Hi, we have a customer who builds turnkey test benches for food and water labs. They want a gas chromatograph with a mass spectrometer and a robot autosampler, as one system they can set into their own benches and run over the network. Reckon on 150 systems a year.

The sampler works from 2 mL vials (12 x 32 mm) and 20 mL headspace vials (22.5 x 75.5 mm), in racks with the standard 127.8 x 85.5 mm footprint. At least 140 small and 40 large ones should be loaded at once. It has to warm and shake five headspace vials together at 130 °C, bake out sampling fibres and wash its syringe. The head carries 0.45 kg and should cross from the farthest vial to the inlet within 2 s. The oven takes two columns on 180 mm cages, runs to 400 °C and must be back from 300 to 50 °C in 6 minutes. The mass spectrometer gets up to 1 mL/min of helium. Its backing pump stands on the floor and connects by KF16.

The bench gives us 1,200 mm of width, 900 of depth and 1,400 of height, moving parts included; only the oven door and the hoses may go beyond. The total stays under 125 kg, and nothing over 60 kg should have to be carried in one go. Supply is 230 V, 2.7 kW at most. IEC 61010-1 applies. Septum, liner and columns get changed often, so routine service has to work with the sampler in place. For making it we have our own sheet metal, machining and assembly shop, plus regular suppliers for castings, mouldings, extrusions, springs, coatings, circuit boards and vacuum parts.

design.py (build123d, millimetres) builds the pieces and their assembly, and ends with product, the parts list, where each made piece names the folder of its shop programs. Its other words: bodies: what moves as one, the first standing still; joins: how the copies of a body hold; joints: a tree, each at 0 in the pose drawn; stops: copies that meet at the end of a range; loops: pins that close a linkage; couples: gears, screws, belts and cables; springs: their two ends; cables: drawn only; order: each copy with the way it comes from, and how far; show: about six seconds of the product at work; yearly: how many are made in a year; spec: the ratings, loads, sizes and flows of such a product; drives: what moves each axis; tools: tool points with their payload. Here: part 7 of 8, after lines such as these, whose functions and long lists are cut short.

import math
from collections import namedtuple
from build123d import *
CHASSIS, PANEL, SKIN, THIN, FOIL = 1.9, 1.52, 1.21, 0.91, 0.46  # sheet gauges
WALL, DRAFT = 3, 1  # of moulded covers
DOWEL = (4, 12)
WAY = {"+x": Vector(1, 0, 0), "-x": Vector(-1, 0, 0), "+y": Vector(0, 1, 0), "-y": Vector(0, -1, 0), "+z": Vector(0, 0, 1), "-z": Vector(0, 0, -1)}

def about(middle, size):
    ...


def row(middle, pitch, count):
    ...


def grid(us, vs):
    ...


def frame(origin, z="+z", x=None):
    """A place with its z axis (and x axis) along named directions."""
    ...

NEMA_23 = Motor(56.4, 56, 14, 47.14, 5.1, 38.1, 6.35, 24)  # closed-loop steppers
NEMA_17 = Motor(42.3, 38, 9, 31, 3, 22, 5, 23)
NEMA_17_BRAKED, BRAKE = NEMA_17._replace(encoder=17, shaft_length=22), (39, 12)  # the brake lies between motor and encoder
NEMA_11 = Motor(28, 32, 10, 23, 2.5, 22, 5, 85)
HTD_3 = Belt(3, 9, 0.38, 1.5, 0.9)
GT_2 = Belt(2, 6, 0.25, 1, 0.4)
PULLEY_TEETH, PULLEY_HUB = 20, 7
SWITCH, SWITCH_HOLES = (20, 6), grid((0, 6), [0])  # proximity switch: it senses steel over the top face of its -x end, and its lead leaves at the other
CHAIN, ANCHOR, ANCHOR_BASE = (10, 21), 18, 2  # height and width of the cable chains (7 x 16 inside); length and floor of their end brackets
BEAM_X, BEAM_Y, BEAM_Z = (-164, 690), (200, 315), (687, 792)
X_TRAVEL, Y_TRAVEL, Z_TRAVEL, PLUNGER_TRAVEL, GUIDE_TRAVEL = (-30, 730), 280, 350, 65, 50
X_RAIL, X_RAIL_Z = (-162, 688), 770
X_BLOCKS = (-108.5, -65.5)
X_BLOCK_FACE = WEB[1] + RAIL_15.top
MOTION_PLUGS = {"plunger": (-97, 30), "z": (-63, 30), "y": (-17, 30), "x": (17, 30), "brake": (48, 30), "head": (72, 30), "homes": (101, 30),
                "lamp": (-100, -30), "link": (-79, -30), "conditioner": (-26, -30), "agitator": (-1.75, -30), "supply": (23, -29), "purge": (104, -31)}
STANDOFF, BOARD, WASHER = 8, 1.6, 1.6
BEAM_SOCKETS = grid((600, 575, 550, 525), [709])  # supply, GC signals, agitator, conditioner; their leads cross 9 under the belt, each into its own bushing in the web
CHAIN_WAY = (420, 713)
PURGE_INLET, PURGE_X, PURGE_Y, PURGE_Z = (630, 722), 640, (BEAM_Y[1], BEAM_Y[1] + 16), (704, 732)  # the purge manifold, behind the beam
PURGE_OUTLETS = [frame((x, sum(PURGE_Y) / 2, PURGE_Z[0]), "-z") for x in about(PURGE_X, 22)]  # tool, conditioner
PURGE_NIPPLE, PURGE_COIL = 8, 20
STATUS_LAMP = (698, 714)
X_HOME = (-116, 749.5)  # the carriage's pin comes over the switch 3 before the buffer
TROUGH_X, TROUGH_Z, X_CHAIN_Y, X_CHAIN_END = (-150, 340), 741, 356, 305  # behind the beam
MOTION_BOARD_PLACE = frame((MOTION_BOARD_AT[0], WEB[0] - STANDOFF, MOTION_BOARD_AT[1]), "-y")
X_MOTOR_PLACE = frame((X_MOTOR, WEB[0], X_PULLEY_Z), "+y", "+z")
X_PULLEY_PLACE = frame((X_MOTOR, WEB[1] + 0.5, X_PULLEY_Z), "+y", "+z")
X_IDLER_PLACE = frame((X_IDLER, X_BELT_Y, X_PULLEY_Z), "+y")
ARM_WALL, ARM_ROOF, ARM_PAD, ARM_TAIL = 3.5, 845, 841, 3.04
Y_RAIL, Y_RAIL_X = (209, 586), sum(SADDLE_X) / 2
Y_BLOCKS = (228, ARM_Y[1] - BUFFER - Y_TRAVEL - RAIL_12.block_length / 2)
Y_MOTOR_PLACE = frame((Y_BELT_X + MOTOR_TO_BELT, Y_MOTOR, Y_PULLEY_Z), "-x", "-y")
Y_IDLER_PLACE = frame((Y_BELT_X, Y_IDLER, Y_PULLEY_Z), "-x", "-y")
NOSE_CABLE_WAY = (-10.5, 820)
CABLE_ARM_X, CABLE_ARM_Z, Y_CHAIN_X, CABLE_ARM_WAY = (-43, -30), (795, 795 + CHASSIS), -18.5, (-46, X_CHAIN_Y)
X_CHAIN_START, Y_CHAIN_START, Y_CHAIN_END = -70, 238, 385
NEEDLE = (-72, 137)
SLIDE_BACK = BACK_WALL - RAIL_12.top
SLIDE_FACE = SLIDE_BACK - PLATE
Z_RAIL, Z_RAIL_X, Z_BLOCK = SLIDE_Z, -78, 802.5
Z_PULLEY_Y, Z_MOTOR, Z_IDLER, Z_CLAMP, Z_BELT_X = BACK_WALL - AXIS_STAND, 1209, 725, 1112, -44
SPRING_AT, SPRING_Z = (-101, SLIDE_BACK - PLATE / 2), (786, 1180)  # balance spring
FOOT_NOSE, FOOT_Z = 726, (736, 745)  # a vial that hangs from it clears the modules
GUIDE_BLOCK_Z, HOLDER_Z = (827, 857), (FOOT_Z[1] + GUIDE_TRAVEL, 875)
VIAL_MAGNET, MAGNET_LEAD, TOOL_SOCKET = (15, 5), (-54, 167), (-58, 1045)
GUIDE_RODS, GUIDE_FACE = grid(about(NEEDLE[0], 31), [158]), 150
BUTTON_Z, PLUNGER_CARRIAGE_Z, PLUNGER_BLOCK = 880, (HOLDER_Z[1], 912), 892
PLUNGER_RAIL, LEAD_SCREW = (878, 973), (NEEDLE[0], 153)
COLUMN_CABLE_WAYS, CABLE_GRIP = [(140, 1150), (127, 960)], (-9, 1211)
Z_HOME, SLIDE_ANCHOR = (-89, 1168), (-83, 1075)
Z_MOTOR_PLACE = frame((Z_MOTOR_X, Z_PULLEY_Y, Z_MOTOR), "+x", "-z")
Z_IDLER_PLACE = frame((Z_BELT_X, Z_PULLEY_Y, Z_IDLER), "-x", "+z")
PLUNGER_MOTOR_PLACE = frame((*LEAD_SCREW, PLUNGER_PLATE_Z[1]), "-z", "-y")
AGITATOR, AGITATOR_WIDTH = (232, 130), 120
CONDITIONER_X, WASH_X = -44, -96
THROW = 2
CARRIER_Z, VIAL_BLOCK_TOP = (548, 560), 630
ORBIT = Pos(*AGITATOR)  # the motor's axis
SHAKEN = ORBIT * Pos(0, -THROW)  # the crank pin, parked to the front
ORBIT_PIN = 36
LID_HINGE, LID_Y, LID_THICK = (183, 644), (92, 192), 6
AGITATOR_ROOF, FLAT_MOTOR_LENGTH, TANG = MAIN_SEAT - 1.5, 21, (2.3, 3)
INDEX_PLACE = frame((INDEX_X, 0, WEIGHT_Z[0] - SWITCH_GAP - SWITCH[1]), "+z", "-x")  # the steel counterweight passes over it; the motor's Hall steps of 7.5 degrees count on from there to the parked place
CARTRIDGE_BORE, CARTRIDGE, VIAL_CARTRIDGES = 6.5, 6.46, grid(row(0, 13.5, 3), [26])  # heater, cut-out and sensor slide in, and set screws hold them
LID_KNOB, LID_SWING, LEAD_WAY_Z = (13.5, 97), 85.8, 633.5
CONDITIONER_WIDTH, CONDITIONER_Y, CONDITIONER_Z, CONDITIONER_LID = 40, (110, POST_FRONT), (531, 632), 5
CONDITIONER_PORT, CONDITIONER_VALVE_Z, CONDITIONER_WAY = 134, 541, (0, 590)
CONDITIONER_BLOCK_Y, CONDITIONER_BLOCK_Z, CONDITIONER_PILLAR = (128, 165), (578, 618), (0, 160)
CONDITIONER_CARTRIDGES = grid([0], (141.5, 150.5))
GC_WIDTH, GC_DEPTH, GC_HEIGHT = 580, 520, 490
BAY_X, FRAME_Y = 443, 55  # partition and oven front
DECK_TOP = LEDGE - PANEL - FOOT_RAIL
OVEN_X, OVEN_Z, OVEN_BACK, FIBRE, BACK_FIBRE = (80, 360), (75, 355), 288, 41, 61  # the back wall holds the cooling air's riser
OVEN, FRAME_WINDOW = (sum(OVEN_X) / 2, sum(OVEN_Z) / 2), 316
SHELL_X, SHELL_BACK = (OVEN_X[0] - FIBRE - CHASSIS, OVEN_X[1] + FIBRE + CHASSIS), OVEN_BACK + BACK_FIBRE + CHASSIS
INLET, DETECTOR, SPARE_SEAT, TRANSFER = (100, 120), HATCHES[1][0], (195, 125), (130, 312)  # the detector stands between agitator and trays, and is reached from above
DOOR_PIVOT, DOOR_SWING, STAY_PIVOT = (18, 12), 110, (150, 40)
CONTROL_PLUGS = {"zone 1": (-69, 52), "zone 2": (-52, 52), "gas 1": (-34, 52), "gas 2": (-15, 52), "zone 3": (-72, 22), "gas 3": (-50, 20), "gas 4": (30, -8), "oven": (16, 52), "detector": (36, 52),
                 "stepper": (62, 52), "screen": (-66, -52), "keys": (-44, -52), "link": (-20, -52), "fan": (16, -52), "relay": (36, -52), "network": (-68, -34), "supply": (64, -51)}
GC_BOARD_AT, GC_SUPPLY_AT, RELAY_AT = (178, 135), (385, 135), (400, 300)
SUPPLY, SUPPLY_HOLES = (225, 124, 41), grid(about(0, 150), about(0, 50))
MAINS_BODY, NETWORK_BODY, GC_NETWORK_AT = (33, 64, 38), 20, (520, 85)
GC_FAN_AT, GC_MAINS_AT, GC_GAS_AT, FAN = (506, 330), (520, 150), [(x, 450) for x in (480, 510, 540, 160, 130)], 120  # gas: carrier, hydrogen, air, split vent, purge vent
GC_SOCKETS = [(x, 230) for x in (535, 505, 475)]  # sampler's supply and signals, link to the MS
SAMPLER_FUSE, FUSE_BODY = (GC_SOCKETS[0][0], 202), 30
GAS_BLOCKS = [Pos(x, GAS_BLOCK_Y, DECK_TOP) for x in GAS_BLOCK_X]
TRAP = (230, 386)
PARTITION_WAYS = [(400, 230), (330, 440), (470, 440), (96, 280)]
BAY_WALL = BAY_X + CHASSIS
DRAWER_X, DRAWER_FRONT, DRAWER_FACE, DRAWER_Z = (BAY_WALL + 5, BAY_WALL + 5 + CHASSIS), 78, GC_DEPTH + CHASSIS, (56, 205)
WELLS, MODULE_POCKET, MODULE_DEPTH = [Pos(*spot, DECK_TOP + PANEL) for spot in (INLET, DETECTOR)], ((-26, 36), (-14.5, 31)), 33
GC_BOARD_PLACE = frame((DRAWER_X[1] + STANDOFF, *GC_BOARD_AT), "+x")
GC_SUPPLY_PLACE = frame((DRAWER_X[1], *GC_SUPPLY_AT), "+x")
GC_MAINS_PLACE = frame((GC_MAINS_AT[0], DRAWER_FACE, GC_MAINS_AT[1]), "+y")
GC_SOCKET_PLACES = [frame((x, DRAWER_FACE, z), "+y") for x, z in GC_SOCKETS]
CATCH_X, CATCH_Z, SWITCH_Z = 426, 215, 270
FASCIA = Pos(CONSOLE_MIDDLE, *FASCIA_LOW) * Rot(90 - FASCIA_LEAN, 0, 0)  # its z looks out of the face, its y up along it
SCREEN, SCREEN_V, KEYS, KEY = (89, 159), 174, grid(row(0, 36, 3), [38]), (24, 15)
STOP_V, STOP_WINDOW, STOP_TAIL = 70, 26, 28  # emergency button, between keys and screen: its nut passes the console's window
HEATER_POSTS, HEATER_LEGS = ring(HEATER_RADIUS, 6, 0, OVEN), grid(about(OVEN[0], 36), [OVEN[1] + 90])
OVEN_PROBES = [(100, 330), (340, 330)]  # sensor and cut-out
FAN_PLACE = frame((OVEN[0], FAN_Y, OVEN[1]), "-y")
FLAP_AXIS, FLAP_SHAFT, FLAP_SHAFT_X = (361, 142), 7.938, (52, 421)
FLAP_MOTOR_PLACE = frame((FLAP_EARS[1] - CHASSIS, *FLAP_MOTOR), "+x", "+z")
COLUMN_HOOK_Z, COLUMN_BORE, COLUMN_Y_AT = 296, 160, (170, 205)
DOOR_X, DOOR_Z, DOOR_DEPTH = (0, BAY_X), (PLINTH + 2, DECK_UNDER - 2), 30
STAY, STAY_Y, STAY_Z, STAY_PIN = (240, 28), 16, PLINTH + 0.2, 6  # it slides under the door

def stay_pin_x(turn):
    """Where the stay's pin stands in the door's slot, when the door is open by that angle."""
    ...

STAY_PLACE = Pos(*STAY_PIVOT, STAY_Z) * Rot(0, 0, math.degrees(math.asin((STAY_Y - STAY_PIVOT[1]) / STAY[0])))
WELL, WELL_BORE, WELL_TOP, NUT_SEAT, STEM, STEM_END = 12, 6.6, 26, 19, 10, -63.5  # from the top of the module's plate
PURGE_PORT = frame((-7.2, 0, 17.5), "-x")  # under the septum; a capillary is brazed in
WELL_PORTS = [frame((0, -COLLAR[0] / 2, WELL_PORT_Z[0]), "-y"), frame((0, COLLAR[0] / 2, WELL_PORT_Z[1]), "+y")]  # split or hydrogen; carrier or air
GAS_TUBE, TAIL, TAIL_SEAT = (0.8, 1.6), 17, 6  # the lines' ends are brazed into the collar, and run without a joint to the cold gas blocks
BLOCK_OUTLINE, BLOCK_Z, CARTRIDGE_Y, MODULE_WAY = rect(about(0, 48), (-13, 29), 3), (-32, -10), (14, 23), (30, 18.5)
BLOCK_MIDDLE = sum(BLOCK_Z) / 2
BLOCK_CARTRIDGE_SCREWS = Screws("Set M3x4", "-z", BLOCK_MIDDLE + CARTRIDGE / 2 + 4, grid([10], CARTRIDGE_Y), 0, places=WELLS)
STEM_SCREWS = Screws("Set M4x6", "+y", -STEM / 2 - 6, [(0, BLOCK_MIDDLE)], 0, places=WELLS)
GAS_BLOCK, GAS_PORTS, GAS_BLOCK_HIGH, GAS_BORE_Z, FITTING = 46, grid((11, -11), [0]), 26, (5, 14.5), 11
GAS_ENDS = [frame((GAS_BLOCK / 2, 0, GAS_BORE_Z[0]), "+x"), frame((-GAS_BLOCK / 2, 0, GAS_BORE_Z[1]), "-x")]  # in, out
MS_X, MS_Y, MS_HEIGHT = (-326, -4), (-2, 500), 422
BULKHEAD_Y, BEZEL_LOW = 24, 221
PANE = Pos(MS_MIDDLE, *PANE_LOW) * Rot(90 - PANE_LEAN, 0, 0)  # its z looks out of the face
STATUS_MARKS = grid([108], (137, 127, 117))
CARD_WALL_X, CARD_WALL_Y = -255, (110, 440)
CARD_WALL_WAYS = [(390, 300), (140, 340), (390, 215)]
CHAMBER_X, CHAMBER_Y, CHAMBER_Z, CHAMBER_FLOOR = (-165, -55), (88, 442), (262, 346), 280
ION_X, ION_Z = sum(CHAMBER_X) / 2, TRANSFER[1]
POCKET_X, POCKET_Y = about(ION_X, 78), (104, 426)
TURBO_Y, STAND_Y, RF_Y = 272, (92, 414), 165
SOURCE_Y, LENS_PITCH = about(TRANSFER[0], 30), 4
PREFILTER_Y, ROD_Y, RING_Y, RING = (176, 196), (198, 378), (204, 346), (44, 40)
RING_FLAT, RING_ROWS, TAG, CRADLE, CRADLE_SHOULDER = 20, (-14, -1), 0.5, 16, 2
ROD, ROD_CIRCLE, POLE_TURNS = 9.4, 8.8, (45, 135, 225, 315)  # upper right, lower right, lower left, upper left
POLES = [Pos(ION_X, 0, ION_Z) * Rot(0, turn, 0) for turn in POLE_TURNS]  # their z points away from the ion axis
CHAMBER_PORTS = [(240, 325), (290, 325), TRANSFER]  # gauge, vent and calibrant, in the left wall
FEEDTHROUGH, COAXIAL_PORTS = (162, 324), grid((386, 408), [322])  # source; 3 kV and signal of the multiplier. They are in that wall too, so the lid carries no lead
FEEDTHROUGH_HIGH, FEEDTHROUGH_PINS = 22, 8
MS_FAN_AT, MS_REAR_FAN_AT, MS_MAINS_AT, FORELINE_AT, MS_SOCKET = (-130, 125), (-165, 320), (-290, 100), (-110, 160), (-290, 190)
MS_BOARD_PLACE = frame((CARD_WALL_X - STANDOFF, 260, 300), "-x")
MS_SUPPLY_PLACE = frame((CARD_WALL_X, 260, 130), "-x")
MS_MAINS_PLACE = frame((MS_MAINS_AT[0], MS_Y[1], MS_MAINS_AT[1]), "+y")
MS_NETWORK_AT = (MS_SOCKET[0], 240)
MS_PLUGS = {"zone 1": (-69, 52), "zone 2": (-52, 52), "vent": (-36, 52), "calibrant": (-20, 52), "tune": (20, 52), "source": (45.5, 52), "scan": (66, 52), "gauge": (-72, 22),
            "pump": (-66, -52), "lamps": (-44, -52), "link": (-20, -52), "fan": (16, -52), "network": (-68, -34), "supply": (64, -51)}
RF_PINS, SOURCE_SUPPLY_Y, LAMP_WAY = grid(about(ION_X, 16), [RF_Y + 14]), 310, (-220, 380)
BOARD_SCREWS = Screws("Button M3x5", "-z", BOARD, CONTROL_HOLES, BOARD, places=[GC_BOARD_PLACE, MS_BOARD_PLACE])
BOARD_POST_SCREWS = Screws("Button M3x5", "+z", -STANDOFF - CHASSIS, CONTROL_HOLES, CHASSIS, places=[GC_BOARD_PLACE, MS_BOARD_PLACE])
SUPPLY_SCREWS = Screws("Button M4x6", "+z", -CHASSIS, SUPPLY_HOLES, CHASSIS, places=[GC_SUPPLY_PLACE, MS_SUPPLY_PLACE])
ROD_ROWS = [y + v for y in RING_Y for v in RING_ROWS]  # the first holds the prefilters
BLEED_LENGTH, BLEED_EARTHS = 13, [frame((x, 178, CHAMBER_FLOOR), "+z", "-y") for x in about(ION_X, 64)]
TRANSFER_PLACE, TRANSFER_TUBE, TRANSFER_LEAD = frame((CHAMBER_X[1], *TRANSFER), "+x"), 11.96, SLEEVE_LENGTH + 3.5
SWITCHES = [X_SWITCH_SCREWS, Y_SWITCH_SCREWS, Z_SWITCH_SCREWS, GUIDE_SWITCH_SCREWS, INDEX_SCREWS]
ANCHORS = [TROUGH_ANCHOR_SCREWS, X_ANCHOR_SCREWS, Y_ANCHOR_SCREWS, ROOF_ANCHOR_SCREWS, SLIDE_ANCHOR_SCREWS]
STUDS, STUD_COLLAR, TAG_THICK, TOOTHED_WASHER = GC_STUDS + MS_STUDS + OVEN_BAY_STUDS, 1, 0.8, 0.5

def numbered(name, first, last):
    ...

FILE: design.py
# ---------------------------------------------------------------- motion
def joint(name, kind, on, at, way, span=None, moves=None, **more):
    at = at.position if isinstance(at, Location) else Vector(*at)
    return {"name": name, "type": kind, "on": on, "moves": moves or name, "at": list(at), "axis": list(WAY[way]), **({"range": list(span)} if span else {}), **more}


def belt_axis(axis, belt, way, clamp, number):
    """The motor's pulley moves the clamp on its belt, and the idler runs with it."""
    pulley, idler = ("X pulley-1", "X idler-1") if axis == "x" else (f"Pulley-{number}", f"Idler-{number}")
    return [{"follows": f"{axis} rotor", "drive": axis, "ratio": way * 360 / (PULLEY_TEETH * belt.pitch), "between": [pulley, clamp], "belt": f"{axis.upper()} belt-1"},
            {"follows": f"{axis} idler", "drive": f"{axis} rotor", "between": [idler, pulley], "belt": f"{axis.upper()} belt-1"}]


def stop(name, at, first, second):
    return {"joint": name, "at": at, "between": [first, second]}


def drive(name, case, shaft, rated, peak, speed, brake=False):
    return {"joint": name, "by": [case, shaft], "rated": rated, "peak": peak, "speed": speed, "brake": brake}


LEAD = 2

JOINTS = [
    joint("x", "slide", "frame", (X_BLOCKS[0], X_BLOCK_FACE, X_RAIL_Z), "+x", X_TRAVEL, "carriage"),
    joint("y", "slide", "carriage", (Y_RAIL_X, Y_BLOCKS[0], ARM_PAD), "-y", (0, Y_TRAVEL), "arm"),
    joint("z", "slide", "arm", (Z_RAIL_X, SLIDE_BACK, Z_BLOCK), "-z", (0, Z_TRAVEL), "slide", after={"y": Y_TRAVEL}),  # its whole stroke is free in front of the modules
    joint("plunger", "slide", "slide", (*LEAD_SCREW, PLUNGER_BLOCK), "+z", (0, PLUNGER_TRAVEL)),
    joint("guide", "slide", "slide", (*NEEDLE, FOOT_NOSE), "+z", (0, GUIDE_TRAVEL)),
    joint("x rotor", "hinge", "frame", X_PULLEY_PLACE, "+y"), joint("x idler", "hinge", "frame", X_IDLER_PLACE, "+y"),
    joint("y rotor", "hinge", "arm", Y_MOTOR_PLACE, "+x"), joint("y idler", "hinge", "arm", Y_IDLER_PLACE, "+x"),
    joint("z rotor", "hinge", "arm", Z_MOTOR_PLACE, "+x"), joint("z idler", "hinge", "arm", Z_IDLER_PLACE, "+x"),
    joint("plunger rotor", "hinge", "slide", PLUNGER_MOTOR_PLACE, "+z"),
    joint("agitator", "hinge", "frame", ORBIT * Pos(0, 0, AGITATOR_ROOF), "+z", moves="eccentric"), joint("shaker", "hinge", "eccentric", SHAKEN * Pos(0, 0, CARRIER_Z[0] + 5), "+z"),
    joint("lid", "hinge", "frame", (AGITATOR[0], *LID_HINGE), "-x", (0, LID_SWING), holds_by="hand"),
    joint("fan", "hinge", "frame", FAN_PLACE, "+y"),
    joint("flaps", "hinge", "frame", (OVEN[0], *FLAP_AXIS), "+x", (0, 90)), joint("flap rotor", "hinge", "frame", FLAP_MOTOR_PLACE, "+x"),
    joint("door", "hinge", "frame", (*DOOR_PIVOT, OVEN[1]), "-z", (0, DOOR_SWING)), joint("stay", "hinge", "frame", STAY_PLACE, "+z"),
]
LOOPS = [
    {"type": "slot", "between": ["shaker", "frame"], "at": [AGITATOR[0] + ORBIT_PIN, AGITATOR[1] - THROW, CARRIER_Z[0] + 3], "axis": [0, 0, 1], "along": [1, 0, 0]},
    {"type": "slot", "between": ["door", "stay"], "at": [stay_pin_x(0), STAY_Y, DOOR_Z[0] + SKIN], "axis": [0, 0, 1], "along": [1, 0, 0]},
]
COUPLES = [
    *belt_axis("x", HTD_3, 1, "X jaw-1", 1), *belt_axis("y", GT_2, 1, "Belt jaw-1", 1), *belt_axis("z", GT_2, 1, "Belt jaw-2", 2),
    {"follows": "plunger rotor", "drive": "plunger", "ratio": -360 / LEAD, "between": ["Lead screw-1", "Lead nut-1"], "unit": True},
    {"follows": "flap rotor", "drive": "flaps", "between": ["Pulley-3", "Flap pulley-1"], "belt": "Flap belt-1"},
]
STOPS = [
    stop("x", X_TRAVEL[0], "X carriage-1", "Buffer-1"), stop("x", X_TRAVEL[1], "X carriage-1", "Buffer-2"),
    stop("y", 0, "Buffer-3", "Saddle-1"), stop("y", Y_TRAVEL, "Buffer-4", "Block 12-2"),
    stop("z", 0, "Slide-1", "Small buffer-1"), stop("z", Z_TRAVEL, "Stud buffer-1", "Long block 12-1"),
    stop("plunger", 0, "Plunger carriage-1", "Syringe holder-1"), stop("plunger", PLUNGER_TRAVEL, "Plunger carriage-1", "Plunger motor plate-1"),
    stop("guide", 0, "E clip-1", "Guide bush-3"), stop("guide", GUIDE_TRAVEL, "Guide foot-1", "Syringe holder-1"),
    stop("lid", 0, "Agitator lid-1", "Lid bridge-1"), stop("lid", LID_SWING, "Lid knob-1", "Beam-1"),
    stop("door", 0, "Door inner-1", "Door catch-1"), stop("door", DOOR_SWING, "Door skin-1", "Stay pin-1"),
]
DRIVES = [
    drive("x", "Stepper 57-1", "Stepper 57 shaft-1", 60, 120, 400), drive("y", "Stepper 42-1", "Stepper 42 shaft-1", 30, 60, 300),
    drive("z", "Brake stepper 42-1", "Brake stepper 42 shaft-1", 40, 60, 300, brake=True), drive("plunger", "Stepper 28-1", "Lead screw-1", 30, 50, 40),
    drive("agitator", "Flat motor-1", "Flat motor shaft-1", 0.1, 0.2, 4320), drive("fan", "Fan motor-1", "Fan motor shaft-1", 0.17, 0.3, 8400),
    drive("flaps", "Stepper 42-2", "Stepper 42 shaft-2", 0.6, 1.1, 30),
]
SPRINGS = [
    *({"copy": f"Guide spring-{k + 1}", "from": ["guide", [*spot, FOOT_Z[1]]], "to": ["slide", [*spot, GUIDE_BLOCK_Z[0]]]} for k, spot in enumerate(GUIDE_RODS)),
    {"copy": "Balance spring-1", "from": ["slide", [*SPRING_AT, SPRING_Z[0] + 1.5]], "to": ["arm", [*SPRING_AT, SPRING_Z[1] - 2]]},
]


# Rails  230 V, 16 A: a fused, switched inlet on each instrument. In the GC both cores pass the door switch, then feed the oven fan (25 W), and the oven
#            heater (1.4 kW) through the solid state relay and the thermal cut-out: with the supply, 9.5 A at 253 V.
#        Earth: wires from each inlet to the welded studs, and from the front frame to the door. Spacer tubes and posts bond the oven's liner and baffle.
#        24 V, 25 A: one supply in each instrument. GC: sampler 11 A, through a 12.5 A fuse on the drawer; control board 8 A. MS: turbo pump 4.6 A, MS board 9 A with source supply and RF generator.
#        5 V, 1 A and 3.3 V: converters on each board, for processor, encoders, sensors, network port and screen.
#        Heaters: on each board their 24 V passes a relay. A comparator on each Pt100 drops it without the processor, when a zone is too hot or its
#            sensor is open: agitator and tool 160 C, transfer line and source 330 C, conditioner 370 C, inlet and detector 420 C.
#            The agitator's heater also has a bimetal cut-out in series, because its vials are sealed.
#        Sockets: supply, link, agitator and conditioner each have their own key. All link sockets carry the same bus.
# Motion board   X, Y, Z, plunger: a DRV8825 (2.2 A) and an encoder input each, on plugs x, y, z, plunger; one 8-core cable each, flat in the cable chains.
#                Z brake: a MOSFET, plug brake. Home switches of X, Y and Z: plug homes; the plunger homes on its stop. Guide switch, the vial magnet's
#                release coil and the tool's heater and Pt100: plug head. Agitator (motor with its own driver, index switch, heater, Pt100) and
#                conditioner (heater, Pt100): MOSFETs and inputs, through the beam's sockets. The two purge valves: MOSFETs, plug purge.
#                The head's harness is 48 mm2, and fills 43% of the chains. Its flat cables are drawn round, at their thickness
#                The link carries RS-485 and the enable line. The Stop key on the GC pulls that down, and the emergency button breaks it: a latched relay then cuts the motors' 24 V,
#                and the Z brake shuts, as it does in a power cut. Only the processor sets the relay again.
# Control board  Inlet, detector base and collector: heater and Pt100 (zone 1, 2, 3). Carrier, split, hydrogen, air: valve and pressure sensor (gas 1 to 4).
#                Flame signal: a 24-bit converter (detector). Oven Pt100, oven relay, flap stepper (DRV8825), screen, keys, bay fan, network port.
# MS board       Transfer line and ion source: heater and Pt100 (zone 1, 2). RF and DC amplitude: 16-bit set-points (scan). Repeller, five lenses, multiplier
#                and emission: 12-bit set-points (tune). Ion signal: a 24-bit converter (source). Source supply and RF generator get their 24 V through a
#                relay, which pulls in only while the ion gauge's contact and the processor both allow it. Vent, calibrant, pump, lamps, fans, network port.
# Gas    Carrier: union, valve, frit, inlet, column, detector or MS. The frit passes 500 mL/min at 3 bar and 1500 at 6 bar: the supply drives the total flow.
#        Split: inlet, trap, valve, vent; the valve holds the head pressure, so ratios to 1000:1 can be set. Septum purge: inlet, capillary, its own vent.
#        Hydrogen and air: union, valve, frit, detector. Their frits pass 100 and 800 mL/min at 3 bar.
#        The sampler's purge gas comes from the laboratory's regulator to the manifold behind the beam: one valve for the tool's socket, one for the conditioner.
def cable(d, finish, *corners):
    """A corner is a point on the frame, or (body, point). Each is rounded as widely as its legs allow, up to six diameters, or 14 if that is more."""
    marks = [(corner[0], Vector(corner[1])) if isinstance(corner, tuple) and len(corner) == 2 else ("frame", Vector(corner)) for corner in corners]
    legs = [b - a for (_, a), (_, b) in zip(marks, marks[1:])]
    through = [(*marks[0], legs[0])]
    for k, ((body, here), before, after) in enumerate(zip(marks[1:], legs, legs[1:])):
        cut = min(max(6 * d, 14), before.length * (0.48 if k else 0.9), after.length * (0.48 if k < len(legs) - 2 else 0.9))
        through += [(body, here - before.normalized() * cut, before), (body, here + after.normalized() * cut, after)]
    return {"d": d, "finish": finish, "through": [[body, [round(c, 2) for c in at], [round(c, 3) for c in way.normalized()]] for body, at, way in (*through, (*marks[-1], legs[-1]))]}


def lead(place, spot, height, out=22):
    """A terminal or plug on a unit, and the point above it where its cable turns."""
    return [(place * Pos(*spot, height + rise)).position for rise in (0, out)]


def motion(plug):
    return lead(MOTION_BOARD_PLACE, MOTION_PLUGS[plug], BOARD + 1, 28)


def control(plug):
    return lead(GC_BOARD_PLACE, CONTROL_PLUGS[plug], BOARD + 1, 30)


def ms_plug(plug):
    return lead(MS_BOARD_PLACE, MS_PLUGS[plug], BOARD + 1, 30)


def earth(stud):
    return lead(STUDS[stud], (14, 0), STUD_COLLAR + TAG_THICK, 20)


def terminal(number, place=GC_SUPPLY_PLACE):
    """Live, neutral, earth, then three pairs of 24 V."""
    return lead(place, (SUPPLY[0] / 2 - 8, row(0, 9.5, 9)[number]), 15, 40)


def motor_plug(place, motor, body="frame"):
    return [(body, (place * Pos(motor.side / 2 + rise, 0, -motor.length - motor.encoder / 2)).position) for rise in (17, 0)]


def through_wall(x, way, lane=0, side=20):
    """Across the partition or the card wall, from the board's side."""
    return [(x + side, way[0], way[1] + lane), (x - side, way[0], way[1] + lane)]


def behind_web(k):
    """Straight through its bushing in the web to a socket on the beam's rear; the plug is fitted after threading."""
    x, z = BEAM_SOCKETS[k]
    return [(x, 238, z), (x, BEAM_Y[1] - 8, z)]


def on(body, *corners):
    return [(body, corner) for corner in corners]


LANES, LANE_PITCH = ("z home", "y", "z", "plunger", "brake", "gas", "tool", "guide", "magnet", "y home"), 1.4


def beside(lane, *marks):
    """The head's lines lie side by side. A mark is a body, the middle of their band, and the way the band spreads there."""
    step = row(0, LANE_PITCH, len(LANES))[LANES.index(lane)]
    return [(body, Vector(middle) + Vector(spread) * step) for body, middle, spread in marks]


def harness(lane, *marks):
    """From behind the beam through the X chain, along the cable arm, through the Y chain, and on along the marks."""
    rise, strip, level, cross = CABLE_ARM_WAY[0] - 5, sum(CABLE_ARM_X) / 2, CABLE_ARM_Z[1] + 4, Y_CHAIN_START + 17
    into_x = [("frame", (380, X_CHAIN_Y, X_CHAIN_Z[0])), *X_CHAIN[1:3], *on("carriage", (rise, X_CHAIN_Y, X_CHAIN_Z[1]), (rise, X_CHAIN_Y, level))]
    across = on("carriage", (strip, X_CHAIN_Y, level), (strip, cross, level), (Y_CHAIN_X, cross, Y_CHAIN_Z[0]))
    route = [(*mark, spread) for part, spread in ((into_x, (0, 1, 0)), (across, (1, 1, 0)), (Y_CHAIN[1:3], (1, 0, 0))) for mark in part]
    return beside(lane, *route, ("arm", (Y_CHAIN_X, 412, Y_CHAIN_Z[1]), (1, -1, 0)), *marks)


def from_board(plug, lane, *marks):
    """Out through the web and the beam's cover, 12 under the belt, and into the harness."""
    x, z = CHAIN_WAY[0], CHAIN_WAY[1] - 6
    return [*motion(plug), *beside(lane, ("frame", (x, 238, z), (1, -1, 0)), ("frame", (x, X_CHAIN_Y, z), (1, 1, 0))), *harness(lane, *marks)]


def up_tower(way):
    """Forward in the arm, through its nose, up the column, over the grip, and down to a way in its wall."""
    (x, z), (nose, level) = CABLE_GRIP, NOSE_CABLE_WAY
    return [("arm", *mark) for mark in (
        ((4, 412, 828), (-1, -1, 0)), ((4, 330, 824), (-0.7, 0, 0.7)), ((4, 250, level), (0, 0, 1)), ((nose + 6, 225, level), (0, 0, 1)), ((nose + 6, 176, level), (0, 1, 1)),
        ((x, 180, 880), (0.7, 0.7, 0)), ((x, 187, 940), (1, 0, 0)), ((x, 187, z), (1, 0, 0)), ((x, way[0], z), (1, 0, 0)), ((x, *way), (1, 0, -1)))]


def to_tower_top(x):
    return [*up_tower(COLUMN_CABLE_WAYS[0]), ("arm", (x, *COLUMN_CABLE_WAYS[0]), (0, 0, -1))]


def to_slide():
    """The loop that rolls in the tower, and the slide's anchor."""
    way, x, y = COLUMN_CABLE_WAYS[1], SLIDE_ANCHOR[0], SLIDE_FACE - CHAIN_MIDDLE
    return [*up_tower(way), ("arm", (-42, *way), (-1, 0, -1)), ("arm", (-42, 112, 1160), (-1, 0, -1)), ("slide", (x, 116, 1160), (1, 0, -1)), *(("slide", (x, y, z), (1, 0, 0)) for z in (1120, 1050))]


def over_gc(beam_spot, gc_spot):
    x, z = beam_spot
    return [(x, BEAM_Y[1] + 3, z), (x, 352, z), (x - 8, 352, 515), (gc_spot[0] + 20, 560, 515), (gc_spot[0], 560, gc_spot[1]), (gc_spot[0], DRAWER_FACE + 3, gc_spot[1])]


def along_beam(k, x, z):
    return [(BEAM_SOCKETS[k][0], BEAM_Y[1] + 3, BEAM_SOCKETS[k][1]), (BEAM_SOCKETS[k][0], 342, BEAM_SOCKETS[k][1]), (490, 324, z), (x, 324, z)]


SHEATH, FLAT, LIVE, NEUTRAL, EARTH, STEEL = "black rubber", "grey plastic", "brown plastic", "blue plastic", "green plastic", "stainless steel"
BRAID, HOT_LIVE, HOT_NEUTRAL = "black glass", "brown glass", "blue glass"  # the glass-fibre sleeve of leads that reach a heated block or the oven's heater
CHAIN_MIDDLE, X_LOOP = ANCHOR_BASE + CHAIN[0] / 2, -114
X_CHAIN_Z, Y_CHAIN_Z = (TROUGH_Z + CHAIN_MIDDLE, CABLE_ARM_Z[0] - CHAIN_MIDDLE), (CABLE_ARM_Z[1] + CHAIN_MIDDLE, ARM_ROOF - CHAIN_MIDDLE)  # the middle of each run
X_CHAIN = [*on("frame", (X_CHAIN_END - ANCHOR / 2, X_CHAIN_Y, X_CHAIN_Z[0]), (X_LOOP, X_CHAIN_Y, X_CHAIN_Z[0])), *on("carriage", (X_LOOP, X_CHAIN_Y, X_CHAIN_Z[1]), (X_CHAIN_START - ANCHOR / 2, X_CHAIN_Y, X_CHAIN_Z[1]))]
Y_CHAIN = [*on("carriage", (Y_CHAIN_X, Y_CHAIN_START - ANCHOR / 2, Y_CHAIN_Z[0]), (Y_CHAIN_X, 211, Y_CHAIN_Z[0])), *on("arm", (Y_CHAIN_X, 211, Y_CHAIN_Z[1]), (Y_CHAIN_X, Y_CHAIN_END - ANCHOR / 2, Y_CHAIN_Z[1]))]
TO_TOOL = on("slide", (TOOL_SOCKET[0], 140, TOOL_SOCKET[1]), (TOOL_SOCKET[0], SLIDE_FACE - 14, TOOL_SOCKET[1]))
TO_OVEN, TO_DECK, TO_GAS, TO_DOOR = PARTITION_WAYS
GC_INLET, MS_INLET = (lead(place, (0, 0), -MAINS_BODY[2], -26) for place in (GC_MAINS_PLACE, MS_MAINS_PLACE))
RELAY_TERMINALS = [lead(frame((BAY_WALL, *RELAY_AT), "+x"), spot, 24) for spot in grid(about(0, 28), about(0, 26))]
TO_AGITATOR = [(262, 324, 640), (262, 262, 514), (AGITATOR[0], 235, 514)]
PROBE_ENDS = [[(x, SHELL_BACK + 36, z), (x, SHELL_BACK + 12, z)] for x, z in OVEN_PROBES + HEATER_LEGS]
GAS_LOW, GAS_HIGH = (DECK_TOP + z for z in GAS_BORE_Z)
(SPLIT, CARRIER), (HYDROGEN, AIR) = ([lead(place * port, (0, 0), TAIL - TAIL_SEAT, 18) for port in WELL_PORTS] for place in WELLS)
GAS_IN, GAS_OUT = ([lead(place * end, (0, 0), FITTING, 14) for place in GAS_BLOCKS] for end in GAS_ENDS)
TO_CONDITIONER = [(CONDITIONER_X, 310, CONDITIONER_WAY[1]), (CONDITIONER_X, 190, CONDITIONER_WAY[1])]
SPLIT_VENT, PURGE_VENT = ([(x, 496, z), (x, GC_DEPTH - 8, z)] for x, z in GC_GAS_AT[3:])
TOOL_GAS, CONDITIONER_GAS = (lead(place, (0, 0), FITTING, out) for place, out in zip(PURGE_OUTLETS, (15, 20)))
FROM_PINS, *FROM_COAXIALS = (lead(frame((POCKET_X[0], *spot), "+x"), (0, 0), FEEDTHROUGH_PINS, 6) for spot in (FEEDTHROUGH, *COAXIAL_PORTS))
TO_FEEDTHROUGH, *TO_COAXIALS = (lead(frame((CHAMBER_X[0], *spot), "-x"), (0, 0), FEEDTHROUGH_HIGH)[::-1] for spot in (FEEDTHROUGH, *COAXIAL_PORTS))


def to_switch(lane):
    y, z = TO_DOOR[0] + lane, TO_DOOR[1]
    return [(520, y, z), (BAY_X + 16, y, z), (CATCH_X, y, z - 4), (CATCH_X, 78, SWITCH_Z), (CATCH_X, FRAME_Y + 8, SWITCH_Z)]


def strap(turn, y):
    """It joins the screws of two opposite rods, over the top of the ring."""
    head, clear = RING_FLAT + 2.5, 29
    return [(Pos(ION_X, 0, ION_Z) * Rot(0, angle, 0) * Pos(0, y, r)).position for angle, r in ((turn, head), *((turn - 45 * k, clear) for k in range(5)), (turn - 180, head))]


def bleed_lead(pole):
    """From a prefilter's resistor to the tag on its side of the chamber's floor."""
    start, bend = ((pole * Pos(0, ROD_ROWS[0] - BLEED_LENGTH - out, RING_FLAT + TAG + 1.6)).position for out in (0, 4))
    tag = lead(BLEED_EARTHS[start.X > ION_X], (14, 0), TAG_THICK, 10)
    return [start, bend, (tag[0].X, bend.Y, min(bend.Z, ION_Z)), *tag[::-1]]


def from_union(k):
    (x, z), lane = GC_GAS_AT[k], -3 * (k + 1)
    return [(x, GC_DEPTH - 8, z), (x, TO_GAS[0], TO_GAS[1] + lane), *through_wall(BAY_X, TO_GAS, lane, 12)]


def into_well(place, y, lane):
    """Down through the module's plate to a cartridge."""
    x, way = MODULE_WAY[0], MODULE_WAY[1] + lane
    return [(place * Pos(*at)).position for at in ((x + 25, 170, 13), (x, way, 13), (x, way, BLOCK_MIDDLE), (20, y, BLOCK_MIDDLE))]


CABLES = [
    cable(4, "#16407a plastic", (PURGE_INLET[0], PURGE_Y[1] + PURGE_NIPPLE, PURGE_INLET[1]), (PURGE_INLET[0], 372, PURGE_INLET[1]), (634, 400, 595), (639, 400, 541), (629, 400, 483), (612, 405, 425),
          (589, 537, 400), (400, 545, 400), (300, 600, 2), (200, 640, 2)),  # purge gas, from the laboratory's regulator
    *(cable(5, SHEATH, *over_gc(BEAM_SOCKETS[k], GC_SOCKETS[k])) for k in (0, 1)),
    *(cable(3.5, SHEATH, *motion(plug), *behind_web(k)) for k, plug in enumerate(("supply", "link", "agitator", "conditioner"))),
    cable(4.5, SHEATH, *motion("x"), (600, 216, 775), *motor_plug(X_MOTOR_PLACE, NEMA_23)),
    cable(2, SHEATH, *motion("lamp"), (420, 228, 768), (697, 228, 768), (STATUS_LAMP[0], 228, STATUS_LAMP[1]), (STATUS_LAMP[0], BEAM_Y[0] + 13, STATUS_LAMP[1])),
    cable(CHAIN[0], "black plastic", *X_CHAIN), cable(CHAIN[0], "black plastic", *Y_CHAIN),  # the cable chains, drawn round
    cable(1.2, FLAT, *from_board("y", "y"), ("arm", (20, 417, 820)), *motor_plug(Y_MOTOR_PLACE, NEMA_17, "arm")),
    cable(1.2, FLAT, *from_board("z", "z", *to_tower_top(-101.5)), *on("arm", (-101.5, 156, 1178), (-101.5, 161, Z_MOTOR - NEMA_17.side / 2))),
    cable(0.8, FLAT, *from_board("brake", "brake", *to_tower_top(-50)), *on("arm", (-99, 128, 1150), (-99, 128, Z_MOTOR), (-99, Z_PULLEY_Y - BRAKE[0] / 2, Z_MOTOR))),
    cable(1.2, FLAT, *from_board("plunger", "plunger", *to_slide()), ("slide", (NEEDLE[0], 122, 1040)), *motor_plug(PLUNGER_MOTOR_PLACE, NEMA_11, "slide")),
    cable(1.6, "clear", *TOOL_GAS, (410, TOOL_GAS[1].Y, TOOL_GAS[1].Z), *beside("gas", ("frame", (410, X_CHAIN_Y, TOOL_GAS[1].Z), (0, 1, 0))), *harness("gas", *to_slide()), *TO_TOOL),  # purge gas
    cable(0.8, FLAT, *from_board("head", "tool", *to_slide()), *TO_TOOL),
    cable(0.8, FLAT, *from_board("head", "guide", *to_slide()), *on("slide", (-52.5, 168, 1030), (-52.5, 168, 870), (-60, 165.5, 860), (-70, 165.5, 860))),
    cable(0.8, FLAT, *from_board("head", "magnet", *to_slide()), *on("slide", (*MAGNET_LEAD, 1030), (*MAGNET_LEAD, 800)),
          *on("guide", (NEEDLE[0], 172, FOOT_Z[1] - 1.5), (NEEDLE[0], 142, FOOT_Z[1] - 1.5), (NEEDLE[0], 142, FOOT_NOSE + VIAL_MAGNET[1]))),
    cable(0.8, FLAT, *motion("homes"), (CHAIN_WAY[0], 238, 714), (CHAIN_WAY[0], 286, 714), (CHAIN_WAY[0], 286, X_HOME[1]), (X_HOME[0] + SWITCH[0] / 2, 286, X_HOME[1])),
    cable(0.8, FLAT, *from_board("homes", "y home", up_tower(COLUMN_CABLE_WAYS[0])[0]), *on("arm", (4, 207, 838), (-77, 207, 838), (-77, 212, 842))),
    cable(0.8, FLAT, *from_board("homes", "z home", *to_tower_top(-36)), *on("arm", (-36, 189, 1146), (Z_HOME[0], 189, 1146), (Z_HOME[0], 188, Z_HOME[1] - SWITCH[0] / 2))),
    *(cable(1.5, SHEATH, *motion("purge"), (CHAIN_WAY[0] + u, 238, 710), (CHAIN_WAY[0] + u, y, 710), (460, y, 742), (outlet.position.X, y, 742), (outlet.position.X, PURGE_Y[1] - 0.5, 742))
      for outlet, u, y in zip(PURGE_OUTLETS, (3, -3), (338, 341))),
    cable(1.2, SHEATH, *along_beam(2, 264, 692), *((x + 2.5, y, z) for x, y, z in TO_AGITATOR), (AGITATOR[0] + 2.5, 191, 514), (AGITATOR[0] + 2.5, 191, 535), (191.5, 170, 535), (191.5, AGITATOR[1], 535),
          *lead(ORBIT * INDEX_PLACE * frame((0, 0, SWITCH[1] / 2), "+x"), (0, 0), SWITCH[0] / 2, 4.5)[::-1]),  # index switch
    cable(3.5, SHEATH, *along_beam(2, 262, 688), *TO_AGITATOR, (AGITATOR[0], AGITATOR[1] + 21.5, 514)),
    *(cable(d, BRAID, *along_beam(2, 259, 683), *((x - 2.7, y, z) for x, y, z in TO_AGITATOR), (AGITATOR[0] - 2.7, 190, 514), ("shaker", (AGITATOR[0], 190, LEAD_WAY_Z)), ("shaker", (AGITATOR[0], 150, LEAD_WAY_Z)),
            ("shaker", (AGITATOR[0] + u, 154, VIAL_BLOCK_TOP + d / 2))) for (u, _), d in zip(VIAL_CARTRIDGES, (1.2, 1.2, 2.5))),  # heater's return, cut-out's feed, Pt100
    cable(1.2, BRAID, *on("shaker", *((SHAKEN * Pos(*VIAL_CARTRIDGES[k], VIAL_BLOCK_TOP + rise)).position for k, rise in ((0, 0), (0, 7), (1, 7), (1, 0))))),  # from the cut-out to the heater
    *(cable(2.5, BRAID, *along_beam(3, CONDITIONER_X, 696), *TO_CONDITIONER, (CONDITIONER_X - 9, 186, 621), (CONDITIONER_X - 9, y + 2, 621), (CONDITIONER_X, y, CONDITIONER_BLOCK_Z[1] + 1.4))
      for _, y in CONDITIONER_CARTRIDGES),
    cable(1.6, STEEL, *CONDITIONER_GAS, (600, 318, CONDITIONER_GAS[1].Z), (CONDITIONER_X, 318, CONDITIONER_GAS[1].Z), *TO_CONDITIONER, (CONDITIONER_X - 11, 180, 560),
          (CONDITIONER_X - 11, 117, CONDITIONER_VALVE_Z), (CONDITIONER_X - 3, 117, CONDITIONER_VALVE_Z)),
    cable(1.6, STEEL, (CONDITIONER_X, CONDITIONER_Y[0] + 10, CONDITIONER_VALVE_Z), (CONDITIONER_X, CONDITIONER_PORT, CONDITIONER_VALVE_Z), (CONDITIONER_X + 1.4, CONDITIONER_PORT, CONDITIONER_BLOCK_Z[0] + 4)),
    # the chromatograph
    *(cable(2.6, colour, *GC_INLET, (507, 462, 100), *terminal(k)[::-1]) for k, colour in enumerate((LIVE, NEUTRAL, EARTH))),
    cable(3.2, EARTH, *GC_INLET, (502, 480, 62), *earth(1)[::-1]), *(cable(3.2, EARTH, *earth(0), *earth(k)[::-1]) for k in (1, 4)),
    cable(3.2, EARTH, *earth(0), (503, 450, 60), (503, 450, 240), *earth(2)[::-1]), cable(3.2, EARTH, *earth(2), *through_wall(BAY_X, TO_OVEN, -8), (400, 390, 300), *earth(3)[::-1]),
    cable(3.2, EARTH, *earth(3), (324, 430, 378), (120, 430, 378), *earth(9)[::-1]), cable(3.2, EARTH, *earth(9), *earth(8)[::-1]),
    cable(2, EARTH, (40, FRAME_Y - 0.8, 385), (40, 44, 385), (28, 44, 335), ("door", (52, 41, 385)), ("door", (67, 41, 385)), ("door", (67, DOOR_DEPTH + 0.8, 385))),
    cable(3.2, LIVE, *GC_INLET, *to_switch(-6)), cable(3.2, NEUTRAL, *GC_INLET, *to_switch(-2)), cable(3.2, LIVE, *RELAY_TERMINALS[0], *to_switch(2)),
    cable(3.2, HOT_LIVE, *RELAY_TERMINALS[1], (505, 400, 270), *through_wall(BAY_X, TO_OVEN, 5), (415, 395, 330), *PROBE_ENDS[1]), cable(3.2, HOT_LIVE, *PROBE_ENDS[1][::-1], *PROBE_ENDS[3]),
    cable(3.2, HOT_NEUTRAL, *to_switch(6)[::-1], (505, 400, 226), *through_wall(BAY_X, TO_OVEN, -4), (410, 410, 300), (OVEN[0], 410, 305), *PROBE_ENDS[2]),
    cable(4, SHEATH, *RELAY_TERMINALS[0], (500, 400, 260), *through_wall(BAY_X, TO_OVEN), (400, 420, 296), (OVEN[0], 420, 302), (OVEN[0], 416, OVEN[1] + 64)),
    cable(5, SHEATH, *terminal(4), *control("supply")[::-1]), cable(3, SHEATH, *terminal(7), (490, 465, 195), (SAMPLER_FUSE[0], 465, SAMPLER_FUSE[1]), (SAMPLER_FUSE[0], DRAWER_FACE - FUSE_BODY, SAMPLER_FUSE[1])),
    cable(3, SHEATH, (SAMPLER_FUSE[0], DRAWER_FACE - 24, SAMPLER_FUSE[1] + 5), *lead(GC_SOCKET_PLACES[0], (0, 2), -8, -16)[::-1]), cable(3, SHEATH, *terminal(8), (490, 470, 215), *lead(GC_SOCKET_PLACES[0], (0, -2), -8, -40)[::-1]),
    *(cable(3.5, SHEATH, *control("link"), (x + 28, 400, z), (x, 450, z), (x, DRAWER_FACE - 8, z)) for x, z in GC_SOCKETS[1:]),
    cable(2.5, SHEATH, *control("relay"), (510, 330, 290), *RELAY_TERMINALS[3][::-1]), cable(2.5, SHEATH, *control("fan"), (GC_FAN_AT[0], 440, GC_FAN_AT[1]), (GC_FAN_AT[0], GC_DEPTH - PANEL - 22, GC_FAN_AT[1])),
    cable(3, SHEATH, *control("network"), (GC_NETWORK_AT[0], 400, GC_NETWORK_AT[1]), (GC_NETWORK_AT[0], DRAWER_FACE - 30, GC_NETWORK_AT[1])),
    cable(3.5, SHEATH, *control("screen"), (500, 70, 330), *lead(FASCIA, (0, SCREEN_V), -13.5, -25)[::-1]),
    *(cable(1.2, FLAT, *control("keys"), (500, 70, 220), *lead(FASCIA, spot, -1.5 - WALL, -25)[::-1]) for spot in KEYS),
    cable(2.5, SHEATH, *control("link"), (500, 70, 235), *lead(FASCIA, (0, STOP_V), -STOP_TAIL, -20)[::-1]),  # the enable line, to the emergency button and back
    cable(2.5, SHEATH, *control("oven"), (490, 395, 240), *through_wall(BAY_X, TO_OVEN, 8), (420, 420, 350), (120, 400, 350), *PROBE_ENDS[0]),
    cable(3.5, SHEATH, *control("stepper"), (495, 390, 240), *through_wall(BAY_X, TO_OVEN, 2), (395, 390, 240), *motor_plug(FLAP_MOTOR_PLACE, NEMA_17)),
    *(cable(2.5, BRAID, *control(f"zone {k + 1}"), (485, 330, 400), *through_wall(BAY_X, TO_DECK, 3 * k - 3 * n), *into_well(place, y, 2.6 * n - 1.3))
      for k, place in enumerate(WELLS) for n, y in enumerate(CARTRIDGE_Y)),
    *(cable(3, SHEATH, *control(plug), (490, 330, 410), *through_wall(BAY_X, TO_DECK, lane), (385, DETECTOR[1], z), (DETECTOR[0] + 17, DETECTOR[1], z)) for plug, lane, z in (("detector", 7, 450), ("zone 3", -7, 440))),
    *(cable(2.5, SHEATH, *control(f"gas {k + 1}"), (490, 440, 410), *through_wall(BAY_X, TO_GAS, 1 + 2.3 * k), (410, 470, 483), *lead(place, spot, GAS_BLOCK_HIGH + high, 53 - high)[::-1])
      for k, place in enumerate(GAS_BLOCKS) for spot, high in zip(GAS_PORTS, (40, 30))),
    cable(1.6, STEEL, *from_union(0), (420, 440, GAS_LOW), (143, 440, GAS_LOW), *GAS_IN[0][::-1]), cable(1.6, STEEL, *GAS_OUT[0], (47, 220, GAS_HIGH), *CARRIER[::-1]),

    cable(1.6, STEEL, *SPLIT, (152, 80, 416), (152, TRAP[1], 416), (TRAP[0] - 40, TRAP[1], 416)),
    cable(1.6, STEEL, (TRAP[0] + 40, TRAP[1], 416), (290, TRAP[1], 416), (290, 418, 422), (146, 418, 422), (146, 445, 420), *GAS_OUT[1][::-1]),
    cable(1.6, STEEL, *GAS_IN[1], (233, 496, GAS_LOW), (200, 496, 430), *SPLIT_VENT), cable(1.6, STEEL, *lead(WELLS[0] * PURGE_PORT, (0, 0), 0, 11), (82, 140, 413), (135, 400, 413), (135, 496, 413), *PURGE_VENT),
    cable(1.6, STEEL, *lead(WELLS[1] * PURGE_PORT, (0, 0), 0, 8)),  # the detector's is crimped shut
    cable(1.6, STEEL, *from_union(1), (424, 444, GAS_LOW + 3), (323, 444, GAS_LOW + 3), *GAS_IN[2][::-1]), cable(1.6, STEEL, *GAS_OUT[2], (227, 436, GAS_HIGH), (365, 400, GAS_HIGH), (365, 73, GAS_LOW), *HYDROGEN[::-1]),
    cable(1.6, STEEL, *from_union(2), *GAS_IN[3][::-1]), cable(1.6, STEEL, *GAS_OUT[3], *AIR[::-1]),
    *(cable(0.5, "copper", (x, y, DECK_TOP + PANEL + STEM_END - 5), (x, y, 290), (OVEN[0] - 86, column, 240), (OVEN[0] - 86, column, OVEN[1])) for (x, y), column in zip((INLET, DETECTOR), COLUMN_Y_AT)),
    cable(0.5, "copper", (OVEN_X[0] + 16, *TRANSFER), (150, *TRANSFER), (180, COLUMN_Y_AT[0], 303), (OVEN[0], COLUMN_Y_AT[0], 303)),
    # the mass spectrometer
    cable(5, SHEATH, (GC_SOCKETS[2][0], DRAWER_FACE + 3, GC_SOCKETS[2][1]), (GC_SOCKETS[2][0], 555, GC_SOCKETS[2][1]), (MS_SOCKET[0], 555, MS_SOCKET[1]), (MS_SOCKET[0], MS_Y[1] + 3, MS_SOCKET[1])),
    *(cable(2.6, colour, *MS_INLET, *terminal(k, MS_SUPPLY_PLACE)[::-1]) for k, colour in enumerate((LIVE, NEUTRAL, EARTH))),
    cable(2.6, EARTH, *MS_INLET, (-270, 460, 75), *earth(6)[::-1]), *(cable(2.6, EARTH, *earth(5), *earth(k)[::-1]) for k in (6, 7)),
    cable(5, SHEATH, *terminal(3, MS_SUPPLY_PLACE), *ms_plug("supply")[::-1]),
    cable(3.5, SHEATH, *ms_plug("link"), (MS_SOCKET[0], 440, MS_SOCKET[1]), (MS_SOCKET[0], MS_Y[1] - 8, MS_SOCKET[1])),
    cable(3, SHEATH, *ms_plug("network"), (MS_NETWORK_AT[0], 440, MS_NETWORK_AT[1]), (MS_NETWORK_AT[0], MS_Y[1] - 30, MS_NETWORK_AT[1])),
    *(cable(d, SHEATH, *start, *through_wall(CARD_WALL_X, CARD_WALL_WAYS[way], lane, -22), *end) for d, start, way, lane, end in (
        (4.5, terminal(6, MS_SUPPLY_PLACE), 2, -5, [(-225, TURBO_Y, 140), (ION_X - 88, TURBO_Y, 140)]), (3, ms_plug("pump"), 2, 0, [(-225, TURBO_Y, 170), (ION_X - 88, TURBO_Y, 170)]),
        (4.5, ms_plug("scan"), 2, 5, [(-215, RF_Y, 215), (ION_X - 39, RF_Y, 215)]),
        (2.5, ms_plug("vent"), 0, 0, [(-228, *CHAMBER_PORTS[1]), (CHAMBER_X[0] - 40, *CHAMBER_PORTS[1])]),
        (2.5, ms_plug("fan"), 0, -4, [(MS_REAR_FAN_AT[0] - 40, 455, MS_REAR_FAN_AT[1]), (MS_REAR_FAN_AT[0], 455, MS_REAR_FAN_AT[1]), (MS_REAR_FAN_AT[0], MS_Y[1] - PANEL - 22, MS_REAR_FAN_AT[1])]),
        *((3, ms_plug(plug), 0, lane, [(-222, 365, 375), (-175, y, 375), (ION_X - 35, y, 375)]) for plug, lane, y in (("source", 3.5, SOURCE_SUPPLY_Y), ("tune", 7, SOURCE_SUPPLY_Y + 20))),
        (2.5, ms_plug("fan"), 1, -7, [(-200, 75, 160), (MS_FAN_AT[0], 75, MS_FAN_AT[1]), (MS_FAN_AT[0], BULKHEAD_Y + PANEL + 22, MS_FAN_AT[1])]),
        (2.5, ms_plug("gauge"), 1, -4, [(-245, 200, 325), (-245, *CHAMBER_PORTS[0]), (CHAMBER_X[0] - 62, *CHAMBER_PORTS[0])]),
        (2.5, ms_plug("calibrant"), 1, -1, [(-228, *CHAMBER_PORTS[2]), (CHAMBER_X[0] - 40, *CHAMBER_PORTS[2])]),
        (3, ms_plug("zone 2"), 1, 3, TO_FEEDTHROUGH),
        (3, ms_plug("zone 1"), 1, 7, [(-200, 120, 385), (CHAMBER_X[1] + TRANSFER_LEAD, TRANSFER[0], 385), (CHAMBER_X[1] + TRANSFER_LEAD, TRANSFER[0], TRANSFER[1] + 6)]))),
    cable(4, SHEATH, (ION_X, SOURCE_SUPPLY_Y - 60, 378), (ION_X, 215, 378), (-209, 185, 378), *TO_FEEDTHROUGH),
    *(cable(3, SHEATH, (x, SOURCE_SUPPLY_Y + 60, 378), (x, end[0].Y, 378), (end[0].X, end[0].Y, 378), *end) for x, end in zip(about(ION_X, 32), TO_COAXIALS)),
    # in the vacuum: to filaments, source heater, repeller, lenses and multiplier, the prefilters' bleeds, and the calibrant's line
    *(cable(0.8, "copper", *FROM_PINS, (ION_X - 25, 152, 338), (ION_X + 29, 150, 338), (ION_X + 29, 146, z), (ION_X + 26, y, z), (ION_X + 17, y, z))
      for y, z in ((128, 326.5), (133, 326.5), (127, 297.5), (132, 297.5))),
    cable(1.6, "copper", *FROM_PINS, (ION_X - 25, 152, 332), (ION_X - 33, 149, 332), (ION_X - 33, 110, 332), (ION_X - 24, 107, ION_Z), (ION_X - 9, 107, ION_Z), (ION_X - 9, SOURCE_Y[0] - 2, ION_Z)),
    cable(0.8, "copper", *FROM_PINS, (ION_X - 25, 152, 336), (ION_X - 33, 149, 336), (ION_X - 33, 110, 336), (ION_X - 20, 107.5, 327), (ION_X, 107.5, 322), (ION_X, 107.5, ION_Z + 1.5)),
    *(cable(0.8, "copper", *FROM_PINS, (ION_X - 17, y, ION_Z + 21), (ION_X, y, ION_Z + 21), (ION_X, y, ION_Z + 14)) for y in row(SOURCE_Y[1] + 3 * LENS_PITCH - THIN / 2, LENS_PITCH, 5)),
    *(cable(1.6, "copper", *start, (start[1].X, start[1].Y, 341), (ION_X - 12, start[1].Y, 341), (ION_X - 12, start[1].Y, ION_Z + 22)) for start in FROM_COAXIALS),
    *(cable(0.8, "copper", *bleed_lead(pole)) for pole in POLES),
    cable(1.6, STEEL, (CHAMBER_X[0] + 7, *TRANSFER), (ION_X - 12, *TRANSFER)),
    # each RF phase goes to one of the two lower rods, and a strap takes it on to the opposite rod
    *(cable(0.8, "copper", (x, y, CHAMBER_FLOOR + 12), (ION_X + 24 * side, y, 291), (ION_X + 24 * side, RING_Y[0] + RING_ROWS[1], ION_Z - 24), (ION_X + 16.3 * side, RING_Y[0] + RING_ROWS[1], ION_Z - 16.3))
      for (x, y), side in zip(RF_PINS, (-1, 1))),
    *(cable(0.8, "copper", *strap(turn, RING_Y[1] + v)) for turn, v in zip(POLE_TURNS, RING_ROWS)),
    *(cable(1.5, SHEATH, *ms_plug("lamps"), (-290, 80, LAMP_WAY[1]), (LAMP_WAY[0], 60, LAMP_WAY[1]), (LAMP_WAY[0], 6, LAMP_WAY[1]), (-85, 12, 385), *lead(PANE, spot, -13, -14)[::-1]) for spot in STATUS_MARKS),
    cable(24, STEEL, (FORELINE_AT[0], TURBO_Y + 72, FORELINE_AT[1]), (FORELINE_AT[0], MS_Y[1] + 10, FORELINE_AT[1])),  # to the backing pump
]


# ---------------------------------------------------------------- order of assembly
def put(copies, way="+z", travel=0, **more):
    """Pieces by name (the first copy, if no number is given), or a group as @name."""
    names = [name if name[0] == "@" or name.rpartition("-")[2].isdigit() else f"{name}-1" for name in ([copies] if isinstance(copies, str) else copies)]
    route = {"path": [list(move) for move in way]} if isinstance(way, list) else {"from": list(WAY[way]), "travel": travel or 600}
    return [{"put": names, **route, **more}]


def driven(*patterns, place=None, lift=3):
    """Screws go in along their own axes."""
    steps = []
    for pattern in patterns:
        for k in range(len(pattern.places)) if place is None else [place]:
            steps += put(pattern.copies(k), [Plane(pattern.places[k] * pattern.heads[0]).z_dir * (pattern.length + lift)])
    return steps


def pinned(*patterns, place=0):
    return [step for pattern in patterns for step in put(pattern.copies(place), [Plane(pattern.places[place] * pattern.mouths[0]).z_dir * 2 * DOWEL[1]])]


def fitted(name, patterns, number):
    """A switch or a cable anchor, and its screws."""
    pattern = patterns[number - 1]
    return [*put(f"{name}-{number}", [Plane(pattern.places[0]).z_dir * 20]), *driven(pattern)]


def switch(number):
    return fitted("Proximity switch", SWITCHES, number)


def anchor(number):
    return fitted("Cable anchor", ANCHORS, number)


def earthed(number):
    return [step for name in ("Earth stud", "Earth tag", "Toothed washer", "Earth nut") for step in put(f"{name}-{number}", [Plane(STUDS[number - 1]).z_dir * 20])]


def group(name, steps, way, travel=0, **more):
    return [{"group": name, "steps": steps}, *put(f"@{name}", way, travel, **more)]


def laid(belt):
    return [{"put": [f"{belt}-1"], "in_place": "threaded"}]


def electrics(k, board, way):
    """Standoffs, board and power supply on their wall."""
    return [*put(numbered("Standoff", 9 + 6 * k, 14 + 6 * k), way), *driven(BOARD_POST_SCREWS, place=k), *put(board, way), *driven(BOARD_SCREWS, place=k),
            *put(f"Power supply-{k + 1}", way), *driven(SUPPLY_SCREWS, place=k)]


def heated_well(k):
    """The inlet's or the detector's module, without what goes in from above."""
    n = k + 1
    block = [*put(f"Heater block-{n}"), *put([f"Cartridge heater-{k + 3}", f"Sensor probe-{k + 3}"], "+x"), *driven(BLOCK_CARTRIDGE_SCREWS, place=k)]
    brazed = [*put(f"Well body-{n}"), *put(f"Gas line end-{2 * n - 1}", "-y"), *put(f"Gas line end-{2 * n}", "+y")]
    return [*put(f"Module plate-{n}"), *put(f"Lead eyelet-{n}"), *group(f"well {n}", brazed, "+z"), *put(f"Well nut-{n}", "-z"), *put(f"Fibre plug-{n}", "-z"),
            *group(f"heater {n}", block, "-z"), *driven(STEM_SCREWS, place=k), *put(f"Column nut-{n}", "-z")]
